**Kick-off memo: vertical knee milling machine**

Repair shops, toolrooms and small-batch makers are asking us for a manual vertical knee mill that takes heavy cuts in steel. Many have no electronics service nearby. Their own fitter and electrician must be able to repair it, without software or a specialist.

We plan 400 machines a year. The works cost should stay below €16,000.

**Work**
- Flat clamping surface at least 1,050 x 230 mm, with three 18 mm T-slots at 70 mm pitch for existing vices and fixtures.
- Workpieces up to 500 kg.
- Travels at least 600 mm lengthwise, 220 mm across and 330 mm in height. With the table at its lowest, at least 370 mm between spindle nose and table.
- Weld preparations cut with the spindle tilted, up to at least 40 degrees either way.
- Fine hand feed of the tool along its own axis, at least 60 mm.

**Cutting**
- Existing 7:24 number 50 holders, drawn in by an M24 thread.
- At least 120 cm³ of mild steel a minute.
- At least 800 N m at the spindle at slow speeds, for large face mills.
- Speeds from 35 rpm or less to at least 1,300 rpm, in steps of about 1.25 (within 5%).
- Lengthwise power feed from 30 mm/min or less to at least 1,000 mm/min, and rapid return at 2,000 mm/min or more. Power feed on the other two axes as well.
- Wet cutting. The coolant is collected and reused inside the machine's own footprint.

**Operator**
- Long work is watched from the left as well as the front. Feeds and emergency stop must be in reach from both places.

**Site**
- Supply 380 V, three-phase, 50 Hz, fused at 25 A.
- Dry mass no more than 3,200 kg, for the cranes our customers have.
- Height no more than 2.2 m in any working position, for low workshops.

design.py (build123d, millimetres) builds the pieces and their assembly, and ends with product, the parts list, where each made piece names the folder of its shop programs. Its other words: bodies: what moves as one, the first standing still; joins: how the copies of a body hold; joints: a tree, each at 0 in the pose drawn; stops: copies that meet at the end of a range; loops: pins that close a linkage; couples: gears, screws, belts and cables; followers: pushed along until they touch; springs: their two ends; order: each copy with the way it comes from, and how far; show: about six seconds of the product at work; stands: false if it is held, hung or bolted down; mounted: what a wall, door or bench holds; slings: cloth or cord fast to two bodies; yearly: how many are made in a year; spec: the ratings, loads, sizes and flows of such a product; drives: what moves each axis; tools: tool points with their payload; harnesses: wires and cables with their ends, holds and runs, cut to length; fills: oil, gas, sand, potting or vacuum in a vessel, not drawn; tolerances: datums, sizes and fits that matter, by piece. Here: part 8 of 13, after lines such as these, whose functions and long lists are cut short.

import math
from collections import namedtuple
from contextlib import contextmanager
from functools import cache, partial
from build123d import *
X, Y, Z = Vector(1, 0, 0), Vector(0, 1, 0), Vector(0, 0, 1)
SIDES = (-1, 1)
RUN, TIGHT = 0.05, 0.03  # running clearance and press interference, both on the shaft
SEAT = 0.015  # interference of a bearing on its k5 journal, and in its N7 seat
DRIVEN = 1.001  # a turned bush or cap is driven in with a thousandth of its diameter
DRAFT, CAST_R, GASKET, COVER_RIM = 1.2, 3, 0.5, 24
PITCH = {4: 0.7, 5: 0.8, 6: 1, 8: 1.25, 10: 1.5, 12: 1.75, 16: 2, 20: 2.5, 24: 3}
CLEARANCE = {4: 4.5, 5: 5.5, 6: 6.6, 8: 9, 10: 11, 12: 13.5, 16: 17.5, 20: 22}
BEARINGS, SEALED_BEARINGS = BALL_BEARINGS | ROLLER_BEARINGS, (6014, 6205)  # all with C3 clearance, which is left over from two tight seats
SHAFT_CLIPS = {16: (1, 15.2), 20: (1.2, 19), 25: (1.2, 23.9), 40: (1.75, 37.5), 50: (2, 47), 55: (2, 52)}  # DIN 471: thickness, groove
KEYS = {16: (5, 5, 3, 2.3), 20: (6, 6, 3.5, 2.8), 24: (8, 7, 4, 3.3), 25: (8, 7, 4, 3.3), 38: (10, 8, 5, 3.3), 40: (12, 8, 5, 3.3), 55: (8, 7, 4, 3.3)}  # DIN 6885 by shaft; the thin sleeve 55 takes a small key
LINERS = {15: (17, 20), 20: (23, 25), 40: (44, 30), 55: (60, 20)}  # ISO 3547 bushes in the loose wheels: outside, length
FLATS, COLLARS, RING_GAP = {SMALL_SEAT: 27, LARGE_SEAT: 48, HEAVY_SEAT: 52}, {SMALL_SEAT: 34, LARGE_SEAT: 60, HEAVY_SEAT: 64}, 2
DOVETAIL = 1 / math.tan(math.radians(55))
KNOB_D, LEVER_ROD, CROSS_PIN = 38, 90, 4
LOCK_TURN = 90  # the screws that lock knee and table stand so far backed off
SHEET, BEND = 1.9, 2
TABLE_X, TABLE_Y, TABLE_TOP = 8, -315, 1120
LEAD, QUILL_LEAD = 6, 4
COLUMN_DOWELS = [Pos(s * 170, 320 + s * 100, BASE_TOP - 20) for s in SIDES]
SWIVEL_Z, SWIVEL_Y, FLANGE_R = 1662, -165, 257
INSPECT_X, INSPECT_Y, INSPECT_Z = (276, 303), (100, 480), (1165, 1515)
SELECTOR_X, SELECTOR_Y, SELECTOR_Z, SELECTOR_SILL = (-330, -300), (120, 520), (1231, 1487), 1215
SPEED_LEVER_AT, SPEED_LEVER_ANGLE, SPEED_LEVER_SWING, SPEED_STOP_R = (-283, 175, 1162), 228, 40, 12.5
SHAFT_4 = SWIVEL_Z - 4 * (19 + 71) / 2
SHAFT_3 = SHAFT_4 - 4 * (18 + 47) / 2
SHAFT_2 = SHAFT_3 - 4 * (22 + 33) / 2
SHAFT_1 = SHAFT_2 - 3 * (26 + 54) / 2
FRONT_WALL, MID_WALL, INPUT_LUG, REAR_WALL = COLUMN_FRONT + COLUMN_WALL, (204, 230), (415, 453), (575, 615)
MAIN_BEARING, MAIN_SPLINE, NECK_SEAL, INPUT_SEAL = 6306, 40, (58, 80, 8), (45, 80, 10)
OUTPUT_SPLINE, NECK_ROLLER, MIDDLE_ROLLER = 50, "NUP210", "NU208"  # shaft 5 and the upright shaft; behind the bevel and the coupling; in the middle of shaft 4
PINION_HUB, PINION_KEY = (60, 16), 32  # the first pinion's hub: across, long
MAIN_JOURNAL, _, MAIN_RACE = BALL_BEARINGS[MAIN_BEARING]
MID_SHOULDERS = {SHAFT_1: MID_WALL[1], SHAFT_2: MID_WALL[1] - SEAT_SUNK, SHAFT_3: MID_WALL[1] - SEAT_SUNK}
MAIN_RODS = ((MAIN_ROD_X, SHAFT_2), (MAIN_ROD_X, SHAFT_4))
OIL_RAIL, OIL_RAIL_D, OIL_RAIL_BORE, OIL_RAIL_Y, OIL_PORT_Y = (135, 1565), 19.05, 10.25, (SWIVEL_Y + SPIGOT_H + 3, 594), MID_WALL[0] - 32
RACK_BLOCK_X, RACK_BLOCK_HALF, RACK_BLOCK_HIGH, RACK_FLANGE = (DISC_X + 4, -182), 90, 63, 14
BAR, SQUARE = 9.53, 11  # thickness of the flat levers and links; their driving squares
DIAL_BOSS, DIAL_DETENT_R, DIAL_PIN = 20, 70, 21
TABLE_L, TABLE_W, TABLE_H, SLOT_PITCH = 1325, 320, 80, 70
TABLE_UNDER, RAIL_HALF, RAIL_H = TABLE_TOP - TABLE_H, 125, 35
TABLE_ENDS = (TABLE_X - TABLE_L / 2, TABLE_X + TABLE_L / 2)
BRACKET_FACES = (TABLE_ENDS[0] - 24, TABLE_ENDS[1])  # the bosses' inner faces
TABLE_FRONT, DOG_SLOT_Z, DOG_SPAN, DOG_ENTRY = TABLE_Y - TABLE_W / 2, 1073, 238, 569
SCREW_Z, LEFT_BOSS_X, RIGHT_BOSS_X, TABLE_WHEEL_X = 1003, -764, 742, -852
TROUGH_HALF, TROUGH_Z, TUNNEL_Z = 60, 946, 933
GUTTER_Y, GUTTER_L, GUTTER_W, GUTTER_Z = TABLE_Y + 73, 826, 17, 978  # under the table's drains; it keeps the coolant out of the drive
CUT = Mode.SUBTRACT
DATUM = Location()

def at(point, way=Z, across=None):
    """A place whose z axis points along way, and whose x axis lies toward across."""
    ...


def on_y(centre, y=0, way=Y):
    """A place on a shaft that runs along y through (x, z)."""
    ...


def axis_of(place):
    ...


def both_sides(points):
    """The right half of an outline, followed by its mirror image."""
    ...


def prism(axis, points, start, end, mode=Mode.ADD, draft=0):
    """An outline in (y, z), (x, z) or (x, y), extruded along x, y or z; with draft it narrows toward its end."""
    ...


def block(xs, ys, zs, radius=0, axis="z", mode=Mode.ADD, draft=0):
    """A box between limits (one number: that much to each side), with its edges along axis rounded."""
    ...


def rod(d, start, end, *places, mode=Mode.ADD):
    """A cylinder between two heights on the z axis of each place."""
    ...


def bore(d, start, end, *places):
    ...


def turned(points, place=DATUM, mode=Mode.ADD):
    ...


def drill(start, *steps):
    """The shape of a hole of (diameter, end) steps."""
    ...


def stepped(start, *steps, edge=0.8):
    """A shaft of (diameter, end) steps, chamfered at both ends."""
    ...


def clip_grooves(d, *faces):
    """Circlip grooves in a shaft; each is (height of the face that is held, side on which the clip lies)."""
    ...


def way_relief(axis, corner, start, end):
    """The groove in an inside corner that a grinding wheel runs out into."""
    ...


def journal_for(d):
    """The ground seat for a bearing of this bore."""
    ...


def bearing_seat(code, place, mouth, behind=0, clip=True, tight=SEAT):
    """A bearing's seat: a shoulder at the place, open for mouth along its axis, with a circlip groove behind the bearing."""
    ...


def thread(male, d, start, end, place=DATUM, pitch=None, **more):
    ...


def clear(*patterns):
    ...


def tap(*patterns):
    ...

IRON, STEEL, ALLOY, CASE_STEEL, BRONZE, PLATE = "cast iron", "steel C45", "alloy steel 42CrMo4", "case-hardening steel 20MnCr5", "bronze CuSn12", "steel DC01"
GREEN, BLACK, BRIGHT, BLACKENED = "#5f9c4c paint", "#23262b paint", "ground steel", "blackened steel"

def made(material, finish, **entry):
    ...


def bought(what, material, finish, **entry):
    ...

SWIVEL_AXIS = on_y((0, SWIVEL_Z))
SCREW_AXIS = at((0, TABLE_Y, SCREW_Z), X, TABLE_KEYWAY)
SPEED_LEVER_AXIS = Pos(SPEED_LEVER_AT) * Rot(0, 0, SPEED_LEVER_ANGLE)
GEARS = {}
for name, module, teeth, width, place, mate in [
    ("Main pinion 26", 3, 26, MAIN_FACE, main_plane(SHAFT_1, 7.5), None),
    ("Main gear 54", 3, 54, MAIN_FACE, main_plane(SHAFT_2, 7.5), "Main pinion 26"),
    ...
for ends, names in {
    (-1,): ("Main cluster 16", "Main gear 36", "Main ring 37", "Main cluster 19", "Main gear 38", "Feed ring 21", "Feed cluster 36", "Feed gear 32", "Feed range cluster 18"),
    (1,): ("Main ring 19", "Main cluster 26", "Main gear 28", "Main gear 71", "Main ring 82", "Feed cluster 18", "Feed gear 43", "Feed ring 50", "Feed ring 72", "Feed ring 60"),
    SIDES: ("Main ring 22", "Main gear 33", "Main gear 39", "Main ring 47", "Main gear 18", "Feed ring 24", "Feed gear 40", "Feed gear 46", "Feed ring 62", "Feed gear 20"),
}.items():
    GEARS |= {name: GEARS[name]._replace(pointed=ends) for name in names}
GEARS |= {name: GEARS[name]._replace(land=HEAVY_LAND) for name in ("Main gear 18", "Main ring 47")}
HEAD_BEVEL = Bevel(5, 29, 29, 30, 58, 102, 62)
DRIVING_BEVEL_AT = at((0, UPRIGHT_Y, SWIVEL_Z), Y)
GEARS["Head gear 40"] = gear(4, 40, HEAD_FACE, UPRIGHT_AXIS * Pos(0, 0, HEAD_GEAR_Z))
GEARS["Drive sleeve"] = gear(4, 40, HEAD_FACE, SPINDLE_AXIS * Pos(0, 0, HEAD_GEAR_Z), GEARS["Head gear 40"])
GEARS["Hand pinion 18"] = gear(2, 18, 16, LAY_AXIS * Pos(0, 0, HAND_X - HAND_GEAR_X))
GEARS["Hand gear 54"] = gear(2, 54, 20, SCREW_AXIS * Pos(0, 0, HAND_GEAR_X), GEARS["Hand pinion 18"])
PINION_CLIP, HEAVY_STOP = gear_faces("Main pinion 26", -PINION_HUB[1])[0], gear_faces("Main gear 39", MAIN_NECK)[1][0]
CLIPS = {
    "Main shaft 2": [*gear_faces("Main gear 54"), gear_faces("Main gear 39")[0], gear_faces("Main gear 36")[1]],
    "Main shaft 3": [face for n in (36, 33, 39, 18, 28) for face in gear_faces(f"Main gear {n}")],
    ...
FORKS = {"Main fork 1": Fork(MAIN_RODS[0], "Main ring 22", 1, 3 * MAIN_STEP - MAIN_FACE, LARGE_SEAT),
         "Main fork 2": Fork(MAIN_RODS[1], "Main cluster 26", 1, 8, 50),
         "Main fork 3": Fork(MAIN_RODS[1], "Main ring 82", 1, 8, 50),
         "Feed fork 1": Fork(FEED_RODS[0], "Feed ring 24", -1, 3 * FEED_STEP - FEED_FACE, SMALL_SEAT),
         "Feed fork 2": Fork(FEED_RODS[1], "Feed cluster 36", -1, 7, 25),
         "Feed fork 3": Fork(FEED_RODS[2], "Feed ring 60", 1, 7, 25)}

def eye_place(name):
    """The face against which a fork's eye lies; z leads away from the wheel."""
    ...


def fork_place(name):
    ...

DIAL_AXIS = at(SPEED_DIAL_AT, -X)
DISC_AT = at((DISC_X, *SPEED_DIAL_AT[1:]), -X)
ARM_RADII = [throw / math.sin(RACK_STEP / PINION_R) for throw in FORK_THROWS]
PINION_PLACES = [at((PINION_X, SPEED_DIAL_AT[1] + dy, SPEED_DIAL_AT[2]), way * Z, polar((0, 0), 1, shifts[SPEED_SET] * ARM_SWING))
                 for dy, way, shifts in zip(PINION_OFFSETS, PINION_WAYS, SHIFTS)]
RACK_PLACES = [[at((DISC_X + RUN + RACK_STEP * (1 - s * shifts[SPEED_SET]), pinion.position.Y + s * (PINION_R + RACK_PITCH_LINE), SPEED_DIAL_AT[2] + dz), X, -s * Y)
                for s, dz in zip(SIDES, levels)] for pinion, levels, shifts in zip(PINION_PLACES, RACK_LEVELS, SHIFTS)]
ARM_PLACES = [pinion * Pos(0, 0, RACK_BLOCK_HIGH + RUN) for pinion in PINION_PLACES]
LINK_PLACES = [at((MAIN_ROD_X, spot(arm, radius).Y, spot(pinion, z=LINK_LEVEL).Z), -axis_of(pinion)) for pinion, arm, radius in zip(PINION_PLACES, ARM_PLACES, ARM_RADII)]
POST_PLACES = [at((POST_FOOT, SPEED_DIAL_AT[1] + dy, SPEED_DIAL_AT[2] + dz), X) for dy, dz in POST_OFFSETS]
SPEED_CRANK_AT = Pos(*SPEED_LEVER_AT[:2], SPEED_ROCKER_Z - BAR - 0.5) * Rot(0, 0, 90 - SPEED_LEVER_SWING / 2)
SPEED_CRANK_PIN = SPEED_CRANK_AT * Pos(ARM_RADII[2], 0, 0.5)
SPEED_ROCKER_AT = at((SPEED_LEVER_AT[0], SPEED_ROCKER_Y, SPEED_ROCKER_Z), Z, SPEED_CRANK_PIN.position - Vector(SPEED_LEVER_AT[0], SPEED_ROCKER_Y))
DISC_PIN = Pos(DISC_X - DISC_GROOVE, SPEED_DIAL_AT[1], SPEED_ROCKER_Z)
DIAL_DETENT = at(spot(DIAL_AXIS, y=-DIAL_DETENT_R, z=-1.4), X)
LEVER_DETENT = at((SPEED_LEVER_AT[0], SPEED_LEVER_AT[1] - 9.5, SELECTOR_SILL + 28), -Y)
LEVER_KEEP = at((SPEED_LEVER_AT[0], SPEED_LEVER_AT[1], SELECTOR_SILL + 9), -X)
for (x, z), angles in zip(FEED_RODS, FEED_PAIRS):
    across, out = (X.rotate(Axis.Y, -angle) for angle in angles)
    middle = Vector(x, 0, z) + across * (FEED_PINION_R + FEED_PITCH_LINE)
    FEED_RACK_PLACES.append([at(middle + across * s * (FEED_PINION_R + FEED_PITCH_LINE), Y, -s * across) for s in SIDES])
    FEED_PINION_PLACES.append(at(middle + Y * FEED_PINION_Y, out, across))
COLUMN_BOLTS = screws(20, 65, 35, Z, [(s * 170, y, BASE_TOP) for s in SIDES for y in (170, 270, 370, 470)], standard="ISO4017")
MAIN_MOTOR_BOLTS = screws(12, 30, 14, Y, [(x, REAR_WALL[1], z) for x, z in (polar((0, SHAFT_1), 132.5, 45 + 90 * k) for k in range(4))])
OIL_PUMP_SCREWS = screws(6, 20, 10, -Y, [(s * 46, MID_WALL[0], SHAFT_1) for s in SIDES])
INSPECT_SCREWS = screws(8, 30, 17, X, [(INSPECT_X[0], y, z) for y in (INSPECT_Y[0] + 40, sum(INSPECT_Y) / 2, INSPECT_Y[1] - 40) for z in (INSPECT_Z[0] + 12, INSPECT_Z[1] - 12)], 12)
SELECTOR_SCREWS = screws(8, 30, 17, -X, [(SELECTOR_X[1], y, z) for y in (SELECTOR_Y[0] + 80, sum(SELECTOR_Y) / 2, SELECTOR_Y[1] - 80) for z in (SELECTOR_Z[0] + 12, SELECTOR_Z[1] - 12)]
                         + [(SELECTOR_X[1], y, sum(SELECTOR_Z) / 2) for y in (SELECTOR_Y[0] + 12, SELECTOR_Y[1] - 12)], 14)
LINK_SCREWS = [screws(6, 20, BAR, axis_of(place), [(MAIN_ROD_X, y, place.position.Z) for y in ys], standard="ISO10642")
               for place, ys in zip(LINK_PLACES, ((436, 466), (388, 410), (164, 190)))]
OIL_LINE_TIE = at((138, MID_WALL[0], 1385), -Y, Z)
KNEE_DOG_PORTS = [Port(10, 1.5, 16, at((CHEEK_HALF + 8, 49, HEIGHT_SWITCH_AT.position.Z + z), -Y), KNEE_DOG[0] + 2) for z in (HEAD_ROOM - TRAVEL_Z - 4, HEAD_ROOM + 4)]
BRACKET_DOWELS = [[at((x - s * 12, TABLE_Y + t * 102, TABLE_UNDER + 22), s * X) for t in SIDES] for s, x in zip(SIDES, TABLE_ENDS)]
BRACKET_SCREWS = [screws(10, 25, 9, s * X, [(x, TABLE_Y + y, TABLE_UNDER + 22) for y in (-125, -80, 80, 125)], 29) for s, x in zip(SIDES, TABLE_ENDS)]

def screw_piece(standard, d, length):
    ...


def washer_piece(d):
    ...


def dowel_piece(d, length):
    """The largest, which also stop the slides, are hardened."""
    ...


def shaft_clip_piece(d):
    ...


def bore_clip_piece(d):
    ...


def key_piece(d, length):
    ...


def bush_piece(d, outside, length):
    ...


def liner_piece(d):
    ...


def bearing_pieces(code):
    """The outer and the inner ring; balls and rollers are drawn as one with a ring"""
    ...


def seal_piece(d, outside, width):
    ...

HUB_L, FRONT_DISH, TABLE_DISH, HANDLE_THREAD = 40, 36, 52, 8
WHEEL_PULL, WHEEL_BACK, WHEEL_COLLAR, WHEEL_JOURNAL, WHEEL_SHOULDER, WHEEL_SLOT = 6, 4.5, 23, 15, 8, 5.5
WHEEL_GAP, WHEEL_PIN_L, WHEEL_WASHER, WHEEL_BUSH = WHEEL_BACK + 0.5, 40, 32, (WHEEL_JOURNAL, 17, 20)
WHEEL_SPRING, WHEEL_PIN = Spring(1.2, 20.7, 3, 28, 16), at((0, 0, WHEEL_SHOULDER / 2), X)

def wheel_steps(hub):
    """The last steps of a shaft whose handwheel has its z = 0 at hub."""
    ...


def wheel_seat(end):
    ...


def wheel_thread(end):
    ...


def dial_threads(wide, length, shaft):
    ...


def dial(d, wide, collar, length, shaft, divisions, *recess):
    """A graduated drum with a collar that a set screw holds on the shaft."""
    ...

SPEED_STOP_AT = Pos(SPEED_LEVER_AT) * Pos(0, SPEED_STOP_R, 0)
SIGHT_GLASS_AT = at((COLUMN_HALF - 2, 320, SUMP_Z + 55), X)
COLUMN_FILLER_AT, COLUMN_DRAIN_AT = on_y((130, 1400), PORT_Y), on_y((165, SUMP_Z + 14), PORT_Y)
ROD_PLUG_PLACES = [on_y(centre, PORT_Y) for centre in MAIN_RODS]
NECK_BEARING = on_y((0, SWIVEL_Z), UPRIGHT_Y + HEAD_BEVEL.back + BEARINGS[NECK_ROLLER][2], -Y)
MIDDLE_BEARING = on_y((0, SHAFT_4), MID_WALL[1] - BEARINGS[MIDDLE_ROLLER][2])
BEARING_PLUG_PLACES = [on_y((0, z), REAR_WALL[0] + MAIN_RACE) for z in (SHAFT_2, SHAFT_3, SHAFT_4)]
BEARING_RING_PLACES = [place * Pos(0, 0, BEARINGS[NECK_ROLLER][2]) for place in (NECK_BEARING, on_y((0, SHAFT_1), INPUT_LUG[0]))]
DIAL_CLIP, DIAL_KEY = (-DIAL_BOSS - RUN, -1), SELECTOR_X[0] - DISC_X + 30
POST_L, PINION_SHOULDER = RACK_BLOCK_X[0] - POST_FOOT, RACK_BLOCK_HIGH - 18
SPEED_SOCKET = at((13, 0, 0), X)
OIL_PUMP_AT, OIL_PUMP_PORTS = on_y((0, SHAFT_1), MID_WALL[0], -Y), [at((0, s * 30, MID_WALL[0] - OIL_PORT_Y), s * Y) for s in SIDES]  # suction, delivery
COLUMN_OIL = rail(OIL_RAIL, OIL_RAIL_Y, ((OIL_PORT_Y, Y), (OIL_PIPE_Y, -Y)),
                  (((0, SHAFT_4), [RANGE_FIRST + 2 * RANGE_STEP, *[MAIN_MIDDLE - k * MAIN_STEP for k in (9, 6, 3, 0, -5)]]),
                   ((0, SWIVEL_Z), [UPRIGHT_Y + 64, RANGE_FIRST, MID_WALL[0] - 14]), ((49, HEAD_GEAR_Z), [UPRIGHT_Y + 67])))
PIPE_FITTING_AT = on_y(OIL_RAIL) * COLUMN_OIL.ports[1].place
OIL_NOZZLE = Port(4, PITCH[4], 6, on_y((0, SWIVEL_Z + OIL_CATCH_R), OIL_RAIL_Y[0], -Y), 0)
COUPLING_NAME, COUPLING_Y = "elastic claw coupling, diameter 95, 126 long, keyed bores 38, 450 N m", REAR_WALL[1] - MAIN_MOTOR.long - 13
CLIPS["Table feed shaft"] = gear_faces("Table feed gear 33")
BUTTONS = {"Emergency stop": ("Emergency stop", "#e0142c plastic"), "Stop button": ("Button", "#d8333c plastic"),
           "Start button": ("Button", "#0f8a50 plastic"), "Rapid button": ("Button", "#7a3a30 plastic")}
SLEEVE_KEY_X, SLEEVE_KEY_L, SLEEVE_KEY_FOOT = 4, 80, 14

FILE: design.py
# ---------------------------------------------------------------- table
TABLE_SECTION = [(TABLE_Y + u, *rest) for u, *rest in both_sides([(TROUGH_HALF + 0.5, TABLE_UNDER + 26, 20), (TROUGH_HALF + 2, TABLE_UNDER - RAIL_H), (RAIL_HALF, TABLE_UNDER - RAIL_H),
                                                                  (RAIL_HALF - RAIL_H * DOVETAIL, TABLE_UNDER), (TABLE_W / 2, TABLE_UNDER), (TABLE_W / 2, TABLE_TOP)])]
TABLE_RELIEFS = [(TABLE_Y + s * (RAIL_HALF - RAIL_H * DOVETAIL), TABLE_UNDER) for s in SIDES]
T_SLOTS = [*[[(TABLE_Y + k * SLOT_PITCH + u, TABLE_TOP - v) for u, v in both_sides([(9, -1), (9, 18), (15.5, 18), (15.5, 30.5)])] for k in (-1, 0, 1)],  # T-slot 18, ISO 299
           [(TABLE_FRONT + v, DOG_SLOT_Z + u) for u, v in both_sides([(5, -1), (5, 10), (8, 10), (8, 17)])]]  # T-slot 10 for the dogs
TABLE_POCKETS = [*[((TABLE_ENDS[0] + 30, TABLE_ENDS[1] - 30), (TABLE_Y + s * 135 - 8, TABLE_Y + s * 135 + 8), 14, 6) for s in SIDES],  # coolant channels
                 *[((end - s * 15, end - s * 65), (TABLE_Y - 143, TABLE_Y + 143), 30, 12) for s, end in zip(SIDES, TABLE_ENDS)]]  # x, y, depth, corners


@made("cast iron GJL-300", BRIGHT)
def make_table():
    with BuildPart() as table:
        prism("x", TABLE_SECTION, *TABLE_ENDS)
        for section in T_SLOTS:
            prism("x", section, *TABLE_ENDS, CUT)
        for corner in TABLE_RELIEFS:
            way_relief("x", corner, *TABLE_ENDS)
        for xs, ys, depth, radius in TABLE_POCKETS:
            block(xs, ys, (TABLE_TOP - depth, TABLE_TOP), radius, mode=CUT)
        bore(22, 0, 17, *[on_y((TABLE_X + s * DOG_ENTRY, DOG_SLOT_Z), TABLE_FRONT) for s in SIDES])
        bore(11.5, TABLE_UNDER - RAIL_H, TABLE_TOP, *[Pos(TABLE_X + x, GUTTER_Y, 0) for x in (-54, -18, 18, 54)])  # drains into the saddle's gutter
        bore(8, 0, 12, *sum(BRACKET_DOWELS, []))
        tap(*BRACKET_SCREWS)
    return table.part


def bracket_plate(end, thick):
    outer = end + thick
    prism("y", [(end, TABLE_UNDER + 1), (outer, TABLE_UNDER + 1, 4), (outer, TABLE_TOP - 36, 8), (end + 0.65 * thick, TABLE_TOP - 28, 6), (end + 0.65 * thick, TABLE_TOP - 4, 6), (end, TABLE_TOP - 4)],
          TABLE_FRONT, TABLE_FRONT + TABLE_W)


LEFT_BEARINGS = (LEFT_BOSS_X + 17, BRACKET_FACES[0] - 21.5)


def left_bracket_casting():
    end = BRACKET_FACES[0]
    with BuildPart(mode=Mode.PRIVATE) as bracket:
        bracket_plate(TABLE_ENDS[0], end - TABLE_ENDS[0])
        turned([(0, end), (47, end), (47, end - 40, 60), (42, LEFT_BOSS_X, 3), (0, LEFT_BOSS_X)], SCREW_AXIS)
        prism("x", [(TABLE_Y + u, *rest) for u, *rest in both_sides([(45, SCREW_Z), (54, TABLE_UNDER + 30, 8)])], end - 36, end)
        bore(42, LEFT_BOSS_X, end, SCREW_AXIS)
    return bracket.part


@made(IRON, GREEN)
def make_left_table_bracket():
    with BuildPart() as bracket:
        add(left_bracket_casting())
        add(drill(LEFT_BOSS_X, (55 - SEAT, LEFT_BEARINGS[0]), (48, LEFT_BEARINGS[1]), (55 - SEAT, BRACKET_FACES[0])).moved(SCREW_AXIS), mode=CUT)
        bore(8, 0, 22, *BRACKET_DOWELS[0])
        clear(BRACKET_SCREWS[0])
    return bracket.part


CAP_SPIGOT = [(44, RIGHT_BOSS_X), (37 * DRIVEN, RIGHT_BOSS_X), (37 * DRIVEN, RIGHT_BOSS_X + 8), (44, RIGHT_BOSS_X + 8)]


def right_bracket_casting():
    end = TABLE_ENDS[1]
    with BuildPart(mode=Mode.PRIVATE) as bracket:
        bracket_plate(end, 34)
        prism("x", [(TABLE_Y + u, *rest) for u, *rest in both_sides([(48, SCREW_Z - 48, 46), (54, TABLE_UNDER + 14, 10)])], end, RIGHT_BOSS_X - 12)
        rod(86, end, CAP_SPIGOT[-1][1], SCREW_AXIS)
        bore(46, end, CAP_SPIGOT[-1][1], SCREW_AXIS)
    return bracket.part


@made(IRON, GREEN)
def make_right_table_bracket():
    with BuildPart() as bracket:
        add(right_bracket_casting())
        turned(CAP_SPIGOT, SCREW_AXIS, CUT)
        bearing_seat(6205, SCREW_AXIS * Pos(0, 0, RIGHT_BOSS_X - 8), 16, 80, clip=False)
        bore(8, 0, 22, *BRACKET_DOWELS[1])
        clear(BRACKET_SCREWS[1])
    return bracket.part


@made("aluminium 6061-T6", "#1c2028 paint")
def make_screw_end_cap():
    with BuildPart() as cap:
        turned([(37, 0), (43, 0), (43, 44, 30), (0, 44), (0, 24), (28, 24), (28, 8.5), (37, 8.5)])
    return cap.part


TABLE_THREAD, TABLE_DIAL_L = (LEFT_BEARINGS[1] + 40, TABLE_ENDS[1] - 2), LEFT_BOSS_X - TABLE_WHEEL_X - WHEEL_GAP - 1.1
LONG_KEYWAY = ((SLEEVE_KEY_FOOT - 0.3, 21), (-4.03, 4.03), (8 - RIGHT_BOSS_X, 8 - TABLE_THREAD[0]))


@made(STEEL, "steel", threads=[thread(True, 40, -TABLE_THREAD[1], -TABLE_THREAD[0], pitch=LEAD), thread(True, 30, -LEFT_BOSS_X, 9 - LEFT_BOSS_X, pitch=1.5),
                               wheel_thread(HUB_L - TABLE_WHEEL_X)])
def make_table_screw():
    """Tr40x6 with a long keyway; its z axis points to the handwheel."""
    with BuildPart() as screw:
        stepped(-RIGHT_BOSS_X - 14, (journal_for(25), 8 - RIGHT_BOSS_X), (32, -TABLE_THREAD[1]), (40, -TABLE_THREAD[0]), (32, 12 - TABLE_THREAD[0]), (39, -LEFT_BEARINGS[1] - 17),
                (30, 9 - LEFT_BOSS_X), (28, -TABLE_WHEEL_X - WHEEL_GAP), *wheel_steps(-TABLE_WHEEL_X))
        block(*LONG_KEYWAY, mode=CUT)
        clip_grooves(25, (-RIGHT_BOSS_X - 7, -1))
        wheel_seat(HUB_L - TABLE_WHEEL_X)
    return screw.part


@made(STEEL, "chrome", threads=dial_threads(33, TABLE_DIAL_L, 28))
def make_table_dial():
    return dial(76, 33, 57, TABLE_DIAL_L, 28, 60, (48, 13))


@made(STEEL, "#4a4e55 paint")
def make_trip_dog():
    with BuildPart() as dog:
        prism("z", both_sides([(20.5, -22, 3), (20.5, 19, 3)]), 0, 14)
        block(20.5, 4.9, (-3, 0))
        bore(CLEARANCE[8], -3, 14)
        bore(14.5, 6, 14)
    return dog.part


@bought("T-slot nut DIN 508 M8 x 10", STEEL, BLACKENED, threads=[thread(False, 8, -16, -4)])
def make_dog_nut():
    with BuildPart() as nut:
        prism("x", both_sides([(7.5, -16), (7.5, -10), (4.85, -10), (4.85, -4)]), -7.5, 7.5)
        bore(8, -16, 0)
    return nut.part


# ---------------------------------------------------------------- assembly: where each copy sits, what carries it, and its way in
# Ball plungers, lever rods and the screws that turn with a shaft or clamp thin metal are set with thread lock, which has no join of its own
PLACES, BODIES, JOINS, ORDER = {}, {"frame": []}, [], []
BENCH, SLIDE_LOCKS, HAND_WHEELS = [ORDER], [], []


def copy(piece, body, place, **joins):
    PLACES.setdefault(piece, []).append(place)
    name = f"{piece}-{len(PLACES[piece])}"
    BODIES.setdefault(body, []).append(name)
    JOINS.extend([name, other, kind] for kind, other in joins.items())
    return name


def put(copies, *moves, **how):
    """One step; the moves lead from the copies' place outward."""
    BENCH[-1].append({"put": copies, **({"path": [list(move) for move in moves if move.length > 1e-6]} if moves else {}), **how})


def fit(piece, body, place, *moves, **joins):
    name = copy(piece, body, place, **joins)
    put([name], *moves)
    return name


def push(piece, body, place, travel, *moves, **joins):
    """Fitted along its own axis."""
    return fit(piece, body, place, axis_of(place) * travel, *moves, **joins)


@contextmanager
def unit(name, *moves, **how):
    """Built aside, then fitted as one."""
    BENCH.append([])
    yield
    steps = BENCH.pop()
    BENCH[-1].append({"group": name, "steps": steps})
    put([f"@{name}"], *moves, **how)


def fasten(pattern, body, *moves):
    piece = screw_piece(pattern.standard, pattern.d, pattern.length)
    copies = [copy(piece, body, place * Pos(0, 0, pattern.grip)) for place in pattern.places]
    put(copies, axis_of(pattern.places[0]) * (pattern.length + pattern.sunk + 0.5), *moves)


def fasten_sideways(pattern, body, *moves, reach=400):
    """Screws that are brought in from the nearer side of the machine."""
    for s in SIDES:
        fasten(pattern._replace(places=[place for place in pattern.places if (place.position.X > -1) == (s > 0)]), body, *moves, X * (s * reach))


def bearing(code, outer, inner, place, *moves, into=None, onto=None):
    """A ring that has no second shoulder is pressed into an N7 seat, or onto a k5 journal."""
    rings = [copy(piece, body, place) for piece, body in zip(bearing_pieces(code), (outer, inner))]
    JOINS.extend([ring, seat, "press"] for ring, seat in zip(rings, (into, onto)) if seat)
    put(rings, *moves)


def shaft_clips(d, body, shaft, *faces):
    """Those between wheels are threaded on with the wheels as the shaft goes in, and are slid to their grooves at this step."""
    copies = [copy(shaft_clip_piece(d), body, shaft * Pos(0, 0, z - SHAFT_CLIPS[d][0] * (side < 0))) for z, side in faces]
    put(copies, in_place="opened")


def bore_clip(code, body, place):
    _, outside, width = BEARINGS[code]
    put([copy(bore_clip_piece(outside), body, place * Pos(0, 0, width))], in_place="opened")


def key(d, length, body, shaft, middle, *moves):
    push(key_piece(d, length), body, shaft * at((d / 2 - KEYS[d][2], 0, middle), X, Z), 12, *moves)


def cross_pin(body, place, hub, *moves, length=28):
    push(dowel_piece(CROSS_PIN, length), body, place * Pos(0, 0, -length / 2), length + 3, *moves, press=hub)


def wheel(name, body, *moves, **joins):
    return fit(name, body, GEARS[name].place, *moves, **joins)


def liners(d, body, hub, *faces):
    """Bushes pressed into a loose wheel, flush with these faces."""
    for face in faces:
        push(liner_piece(d), body, face * Pos(0, 0, -LINERS[d][1]), 40, press=hub)


def cluster(body, sleeve, rings, way, *moves):
    fork = body.replace("cluster", "fork").capitalize()
    f = FORKS[fork]
    with unit(body, *moves):
        for name in (sleeve, *rings):
            if name == sleeve:
                hub = wheel(sleeve, body)
            else:
                wheel(name, body, way * 120, press=hub)
            if name == f.wheel:
                push(fork, fork.lower(), fork_place(fork), 120)
        if f.eye not in FLATS:
            shaft_clips(f.eye, body, eye_place(fork), (f.width, 1))


def lever(body, socket, piece="Lever rod", length=LEVER_ROD):
    push(piece, body, socket, 30)
    push("Ball knob", body, socket * Pos(0, 0, length), 20)


def backed_off(place, d, turn):
    """Where a clamp screw stands when it is slack by this turn."""
    return place * Pos(0, 0, PITCH[d] * turn / 360)


def slide_lock(name, slide, tip, travel):
    """A cap screw that is turned with a key to press a gib against its way."""
    push(screw_piece("ISO4762", 12, 30), name, backed_off(tip * Pos(0, 0, 30), 12, LOCK_TURN), travel)
    SLIDE_LOCKS.append((name, slide, tip))


def plunger(body, ball_body, place, *moves, pressed=0):
    """Its ball lies at the place, pressed in by so much."""
    pair = [copy("Plunger body", body, place * Pos(0, 0, -pressed)), copy("Plunger ball", ball_body, place)]
    put(pair, axis_of(place) * 60, *moves)
    return pair[1]


def limit_switch(body, name, place, *moves):
    pair = [copy("Lever switch body", body, place), copy("Lever switch plunger", name, place)]
    put(pair, *moves)
    return pair


def button(name, body, moving, place):
    """Gives the copy of its contact block."""
    kind, _ = BUTTONS[name]
    put([copy(f"{kind} body", body, place), copy(f"{name} head", moving, place)], axis_of(place) * 30)
    push("Panel nut", body, place * Pos(0, 0, -SHEET - 6), -60)
    return push(f"{kind} contacts", body, place, -50)


def set_dial(piece, body, place, height, shaft):
    push(piece, body, place, 140)
    push(screw_piece("ISO4026", 6, 12), body, place * at((-shaft / 2 - 12, 0, height), -X), 20)


def wheel_screw(body, end):
    push("Wheel washer", body, end, 30)
    push(screw_piece("ISO4762", 8, 20), body, end * Pos(0, 0, 4), 30)


def hand_wheel(piece, name, shaft, slide, place):
    cross_pin(shaft, place * WHEEL_PIN, f"{shaft.capitalize()}-1", length=WHEEL_PIN_L)
    with unit(name, axis_of(place) * 60):
        push(bush_piece(*WHEEL_BUSH), name, place * Pos(0, 0, WHEEL_SHOULDER), 60, press=fit(piece, name, place))
    spring = push("Wheel spring", shaft, place * Pos(0, 0, HUB_L - WHEEL_SPRING.fitted), 60)
    wheel_screw(shaft, place * Pos(0, 0, HUB_L))
    HAND_WHEELS.append((name, shaft, slide, place, spring))


# Base and column
fit("Base", "frame", DATUM)
fit("Column", "frame", DATUM, Z * 50)
fasten_sideways(COLUMN_BOLTS, "frame", Z * 90)
for place in COLUMN_DOWELS:
    push(dowel_piece(16, 50), "frame", place, 150, X * math.copysign(400, place.position.X), press="Base-1")
push("Sight glass", "frame", SIGHT_GLASS_AT, 20)
push("Screw plug", "frame", COLUMN_DRAIN_AT, 40)
KNEE_DOGS = [push("Knee dog", "frame", port.place, 60) for port in KNEE_DOG_PORTS]

# Spindle gearbox: the wheels are held in through the right window while their shaft is pushed home
WINDOW_Y, WINDOW_Z = INSPECT_Y[0] + 70, sum(INSPECT_Z) / 2


def by_window(point, y):
    return [move for move in (Y * (y - point.Y), Z * (WINDOW_Z - point.Z), X * 500) if move.length > 1e-6]

for n, (z, y, window) in enumerate([*[(z, y - MAIN_RACE, 300) for z, y in MID_SHOULDERS.items()], (SHAFT_4, FRONT_WALL - MAIN_RACE, WINDOW_Y), (SWIVEL_Z, MID_WALL[0], WINDOW_Y)], 1):
    body = f"main shaft {n}" if n > 1 else "main motor"
    bearing(MAIN_BEARING, "frame", body, on_y((0, z), y), *by_window(Vector(0, y, z), window), into="Column-1" if 1 < n < 5 else None, onto=f"Main shaft {n}-1")
bearing(MIDDLE_ROLLER, "frame", "main shaft 4", MIDDLE_BEARING, *by_window(MIDDLE_BEARING.position, 300), into="Column-1", onto="Main shaft 4-1")
wheel("Main gear 71", "main shaft 5", *by_window(GEARS["Main gear 71"].place.position, WINDOW_Y))
wheel("Main gear 38", "main shaft 5", *by_window(GEARS["Main gear 38"].place.position, WINDOW_Y))
fit("Main shaft 5", "main shaft 5", SWIVEL_AXIS, Y * -400)
shaft_clips(OUTPUT_SPLINE, "main shaft 5", SWIVEL_AXIS, *CLIPS["Main shaft 5"])
fit(seal_piece(*NECK_SEAL), "frame", NECK_BEARING * at((0, 0, -2), -Z), Y * -140, press="Column-1")
bearing(NECK_ROLLER, "frame", "main shaft 5", NECK_BEARING, Y * -120, into="Column-1", onto="Main shaft 5-1")
push("Bearing ring", "frame", BEARING_RING_PLACES[0], 120)
fit("Head bevel", "main shaft 5", DRIVING_BEVEL_AT, Y * -100)
shaft_clips(OUTPUT_SPLINE, "main shaft 5", DRIVING_BEVEL_AT, (HEAD_BEVEL.front, -1))

INPUT_AXIS = on_y((0, SHAFT_1))
wheel("Main pinion 26", "main motor", *by_window(GEARS["Main pinion 26"].place.position, 300))
with unit("input shaft", Y * 450):
    fit("Main shaft 1", "main motor", INPUT_AXIS)
    key(40, PINION_KEY, "main motor", GEARS["Main pinion 26"].place, -PINION_HUB[1] / 2)
shaft_clips(40, "main motor", INPUT_AXIS, PINION_CLIP)
bearing(NECK_ROLLER, "frame", "main motor", on_y((0, SHAFT_1), INPUT_LUG[0]), Y * 220, into="Column-1", onto="Main shaft 1-1")
ring = push("Bearing ring", "frame", BEARING_RING_PLACES[1], 200)
fit(seal_piece(*INPUT_SEAL), "frame", on_y((0, SHAFT_1), INPUT_LUG[1] - 1, -Y), Y * 200, press=ring)
key(38, 40, "main motor", INPUT_AXIS, COUPLING_Y - 38, Y * 170)
fit("Coupling hub", "main motor", on_y((0, SHAFT_1), COUPLING_Y, -Y), Y * 170, press="Main shaft 1-1")
fit("Coupling spider", "main motor", on_y((0, SHAFT_1), COUPLING_Y), Y * 120)
with unit("oil pump", Y * -18, Z * (WINDOW_Z - SHAFT_1), Y * 12, X * 400):
    fit("Oil pump", "frame", OIL_PUMP_AT)
    for piece, port in zip(("Suction strainer", "Tube fitting"), OIL_PUMP_PORTS):
        push(piece, "frame", OIL_PUMP_AT * port, 20)
fasten(OIL_PUMP_SCREWS, "frame", Z * (WINDOW_Z - SHAFT_1), X * 400)

cluster("main cluster 1", "Main cluster 16", ["Main ring 22", "Main ring 19"], Y, Y * -100, Z * 60, X * 400)
wheel("Main gear 54", "main shaft 2", Z * 90, X * 450)
fit("Main shaft 2", "main shaft 2", on_y((0, SHAFT_2)), Y * 420)
shaft_clips(40, "main shaft 2", on_y((0, SHAFT_2)), *CLIPS["Main shaft 2"])
cluster("main cluster 3", "Main cluster 19", ["Main ring 82"], Y, Y * -6, Z * (WINDOW_Z - SHAFT_4), X * 500)
cluster("main cluster 2", "Main cluster 26", ["Main ring 47", "Main ring 37"], -Y, X * 100, Z * -95, X * 350)
fit("Main shaft 4", "main shaft 4", on_y((0, SHAFT_4)), Y * 600)
shaft_clips(40, "main shaft 4", on_y((0, SHAFT_4)), *CLIPS["Main shaft 4"])
wheel("Main gear 36", "main shaft 3", X * 140, Y * -130, X * 300)
wheel("Main gear 33", "main shaft 3", Z * 12, X * 450)
wheel("Main gear 39", "main shaft 3", X * 450)
wheel("Main gear 18", "main shaft 3", Z * -12, X * 450)
wheel("Main gear 28", "main shaft 3", X * 450)
fit("Main shaft 3", "main shaft 3", on_y((0, SHAFT_3)), Y * 420)
shaft_clips(40, "main shaft 3", on_y((0, SHAFT_3)), *CLIPS["Main shaft 3"])
for n, z in ((2, SHAFT_2), (3, SHAFT_3), (4, SHAFT_4)):
    bearing(MAIN_BEARING, "frame", f"main shaft {n}", on_y((0, z), REAR_WALL[0]), Y * 60, onto=f"Main shaft {n}-1")
    push("Bearing plug", "frame", BEARING_PLUG_PLACES[n - 2], 30)
for n, centre in enumerate(MAIN_RODS, 1):
    fit("Main fork rod", "frame", on_y(centre), Y * 580)
    push("Screw plug", "frame", ROD_PLUG_PLACES[n - 1], 40)
with unit("oil rail", Y * -770):
    fit("Oil rail", "frame", on_y(OIL_RAIL), glue="Column-1")  # retaining compound, which also seals the rear wall
    for port in COLUMN_OIL.plugs:
        push(screw_piece("ISO4026", 12, 12), "frame", on_y(OIL_RAIL) * port.place, 20)
    fit("Head oil pipe", "frame", DATUM, Z * 20, crimp=push("Tube fitting", "frame", PIPE_FITTING_AT, 20))  # by the fitting's cutting ring
    push("Metering screw", "frame", OIL_NOZZLE.place, 20)
push("Long tie mount", "frame", OIL_LINE_TIE, 5, X * 300, glue="Column-1")
RAIL_FITTING_AT = on_y(OIL_RAIL) * COLUMN_OIL.ports[0].place
push("Tube fitting", "frame", RAIL_FITTING_AT, 100, X * 300)
MAIN_MOTOR_AT = on_y((0, SHAFT_1), REAR_WALL[1], -Y)
with unit("main motor", Y * 130):
    put([copy("Main motor housing", "frame", MAIN_MOTOR_AT), copy("Main motor shaft", "main motor", MAIN_MOTOR_AT)])
    fit("Coupling hub", "main motor", on_y((0, SHAFT_1), COUPLING_Y), Y * -60, press="Main motor shaft-1")
fasten_sideways(MAIN_MOTOR_BOLTS, "frame")

fit(dowel_piece(4, 16), "frame", SPEED_STOP_AT * Pos(0, 0, SELECTOR_SILL - SPEED_LEVER_AT[2] - 4), Z * -30, press="Column-1")
for n, (place, pattern) in enumerate(zip(LINK_PLACES, LINK_SCREWS), 1):
    fit(f"Fork link {n}", f"main fork {n}", place, X * -220)
    fasten(pattern, f"main fork {n}", X * -220)
fit("Selector gasket", "frame", at((SELECTOR_X[1] - GASKET, 0, 0), X), X * -20)
with unit("speed selector", X * -220):
    cover = fit("Selector cover", "frame", DATUM)
    with unit("speed dial", X * -130):
        fit("Dial shaft", "speed dial", DIAL_AXIS)
        cross_pin("speed dial", DIAL_AXIS * at((0, 0, DIAL_PIN), X), push("Speed dial", "speed dial", DIAL_AXIS, 50), Y * 60, length=40)
    shaft_clips(20, "speed dial", DIAL_AXIS, DIAL_CLIP)
    key(20, 28, "speed dial", DIAL_AXIS, DIAL_KEY, X * 100)
    DIAL_BALL = plunger("frame", "dial detent", DIAL_DETENT)
    with unit("selector crank", X * 80):
        push(dowel_piece(10, 18), "speed lever", SPEED_CRANK_PIN, 30, press=fit("Short selector arm", "speed lever", SPEED_CRANK_AT))
    rocker = fit("Selector rocker", "selector rocker", SPEED_ROCKER_AT, Z * 11, X * 120)
    fit("Selector disc", "selector disc", DISC_AT, X * 70)
    SHIFT_PIN = push(dowel_piece(8, 20), "selector rocker", DISC_PIN * Pos(0, 0, -4), -120, press=rocker)
    push("Pivot screw", "frame", SPEED_ROCKER_AT * Pos(0, 0, -RUN), 200)
    put([copy("Selector post", "frame", place) for place in POST_PLACES], X * 110)
    with unit("rack block", X * 60):
        fit("Rack block", "frame", DATUM)
        for n, (racks, pinion, arm, radius) in enumerate(zip(RACK_PLACES, PINION_PLACES, ARM_PLACES, ARM_RADII), 1):
            put([copy("Selector rack", f"{side} rack {n}", place) for side, place in zip(("front", "rear"), racks)], X * 100)
            push("Selector pinion", f"selector arm {n}", pinion, -160)
            hub = push("Long selector arm" if n < 3 else "Short selector arm", f"selector arm {n}", arm, 40)
            push(dowel_piece(10, 18), f"selector arm {n}", arm * Pos(radius, 0, 0.5), 30, press=hub)
            push(washer_piece(10), f"selector arm {n}", arm * Pos(0, 0, BAR), 30)
            push("Nylon insert nut", f"selector arm {n}", arm * Pos(0, 0, BAR + 2), 30)
    put([copy(washer_piece(10), "frame", place * Pos(0, 0, POST_L + RACK_FLANGE)) for place in POST_PLACES], X * 120)
    put([copy("Nylon insert nut", "frame", place * Pos(0, 0, POST_L + RACK_FLANGE + 2)) for place in POST_PLACES], X * 120)
fasten(SELECTOR_SCREWS, "frame")
fit("Speed lever shaft", "speed lever", SPEED_LEVER_AXIS, Z * -115, X * -100)
push(screw_piece("ISO4026", 6, 12), "frame", LEVER_KEEP * Pos(0, 0, 18.2), 20)  # its tip runs in the shaft's groove; set with thread lock
lever("speed lever", SPEED_LEVER_AXIS * SPEED_SOCKET)
LEVER_BALL = plunger("frame", "lever detent", LEVER_DETENT, X * -100)
fit("Inspection gasket", "frame", at((INSPECT_X[0], 0, 0), X), X * 20)
fit("Inspection cover", "frame", DATUM, X * 30)
fasten(INSPECT_SCREWS, "frame")
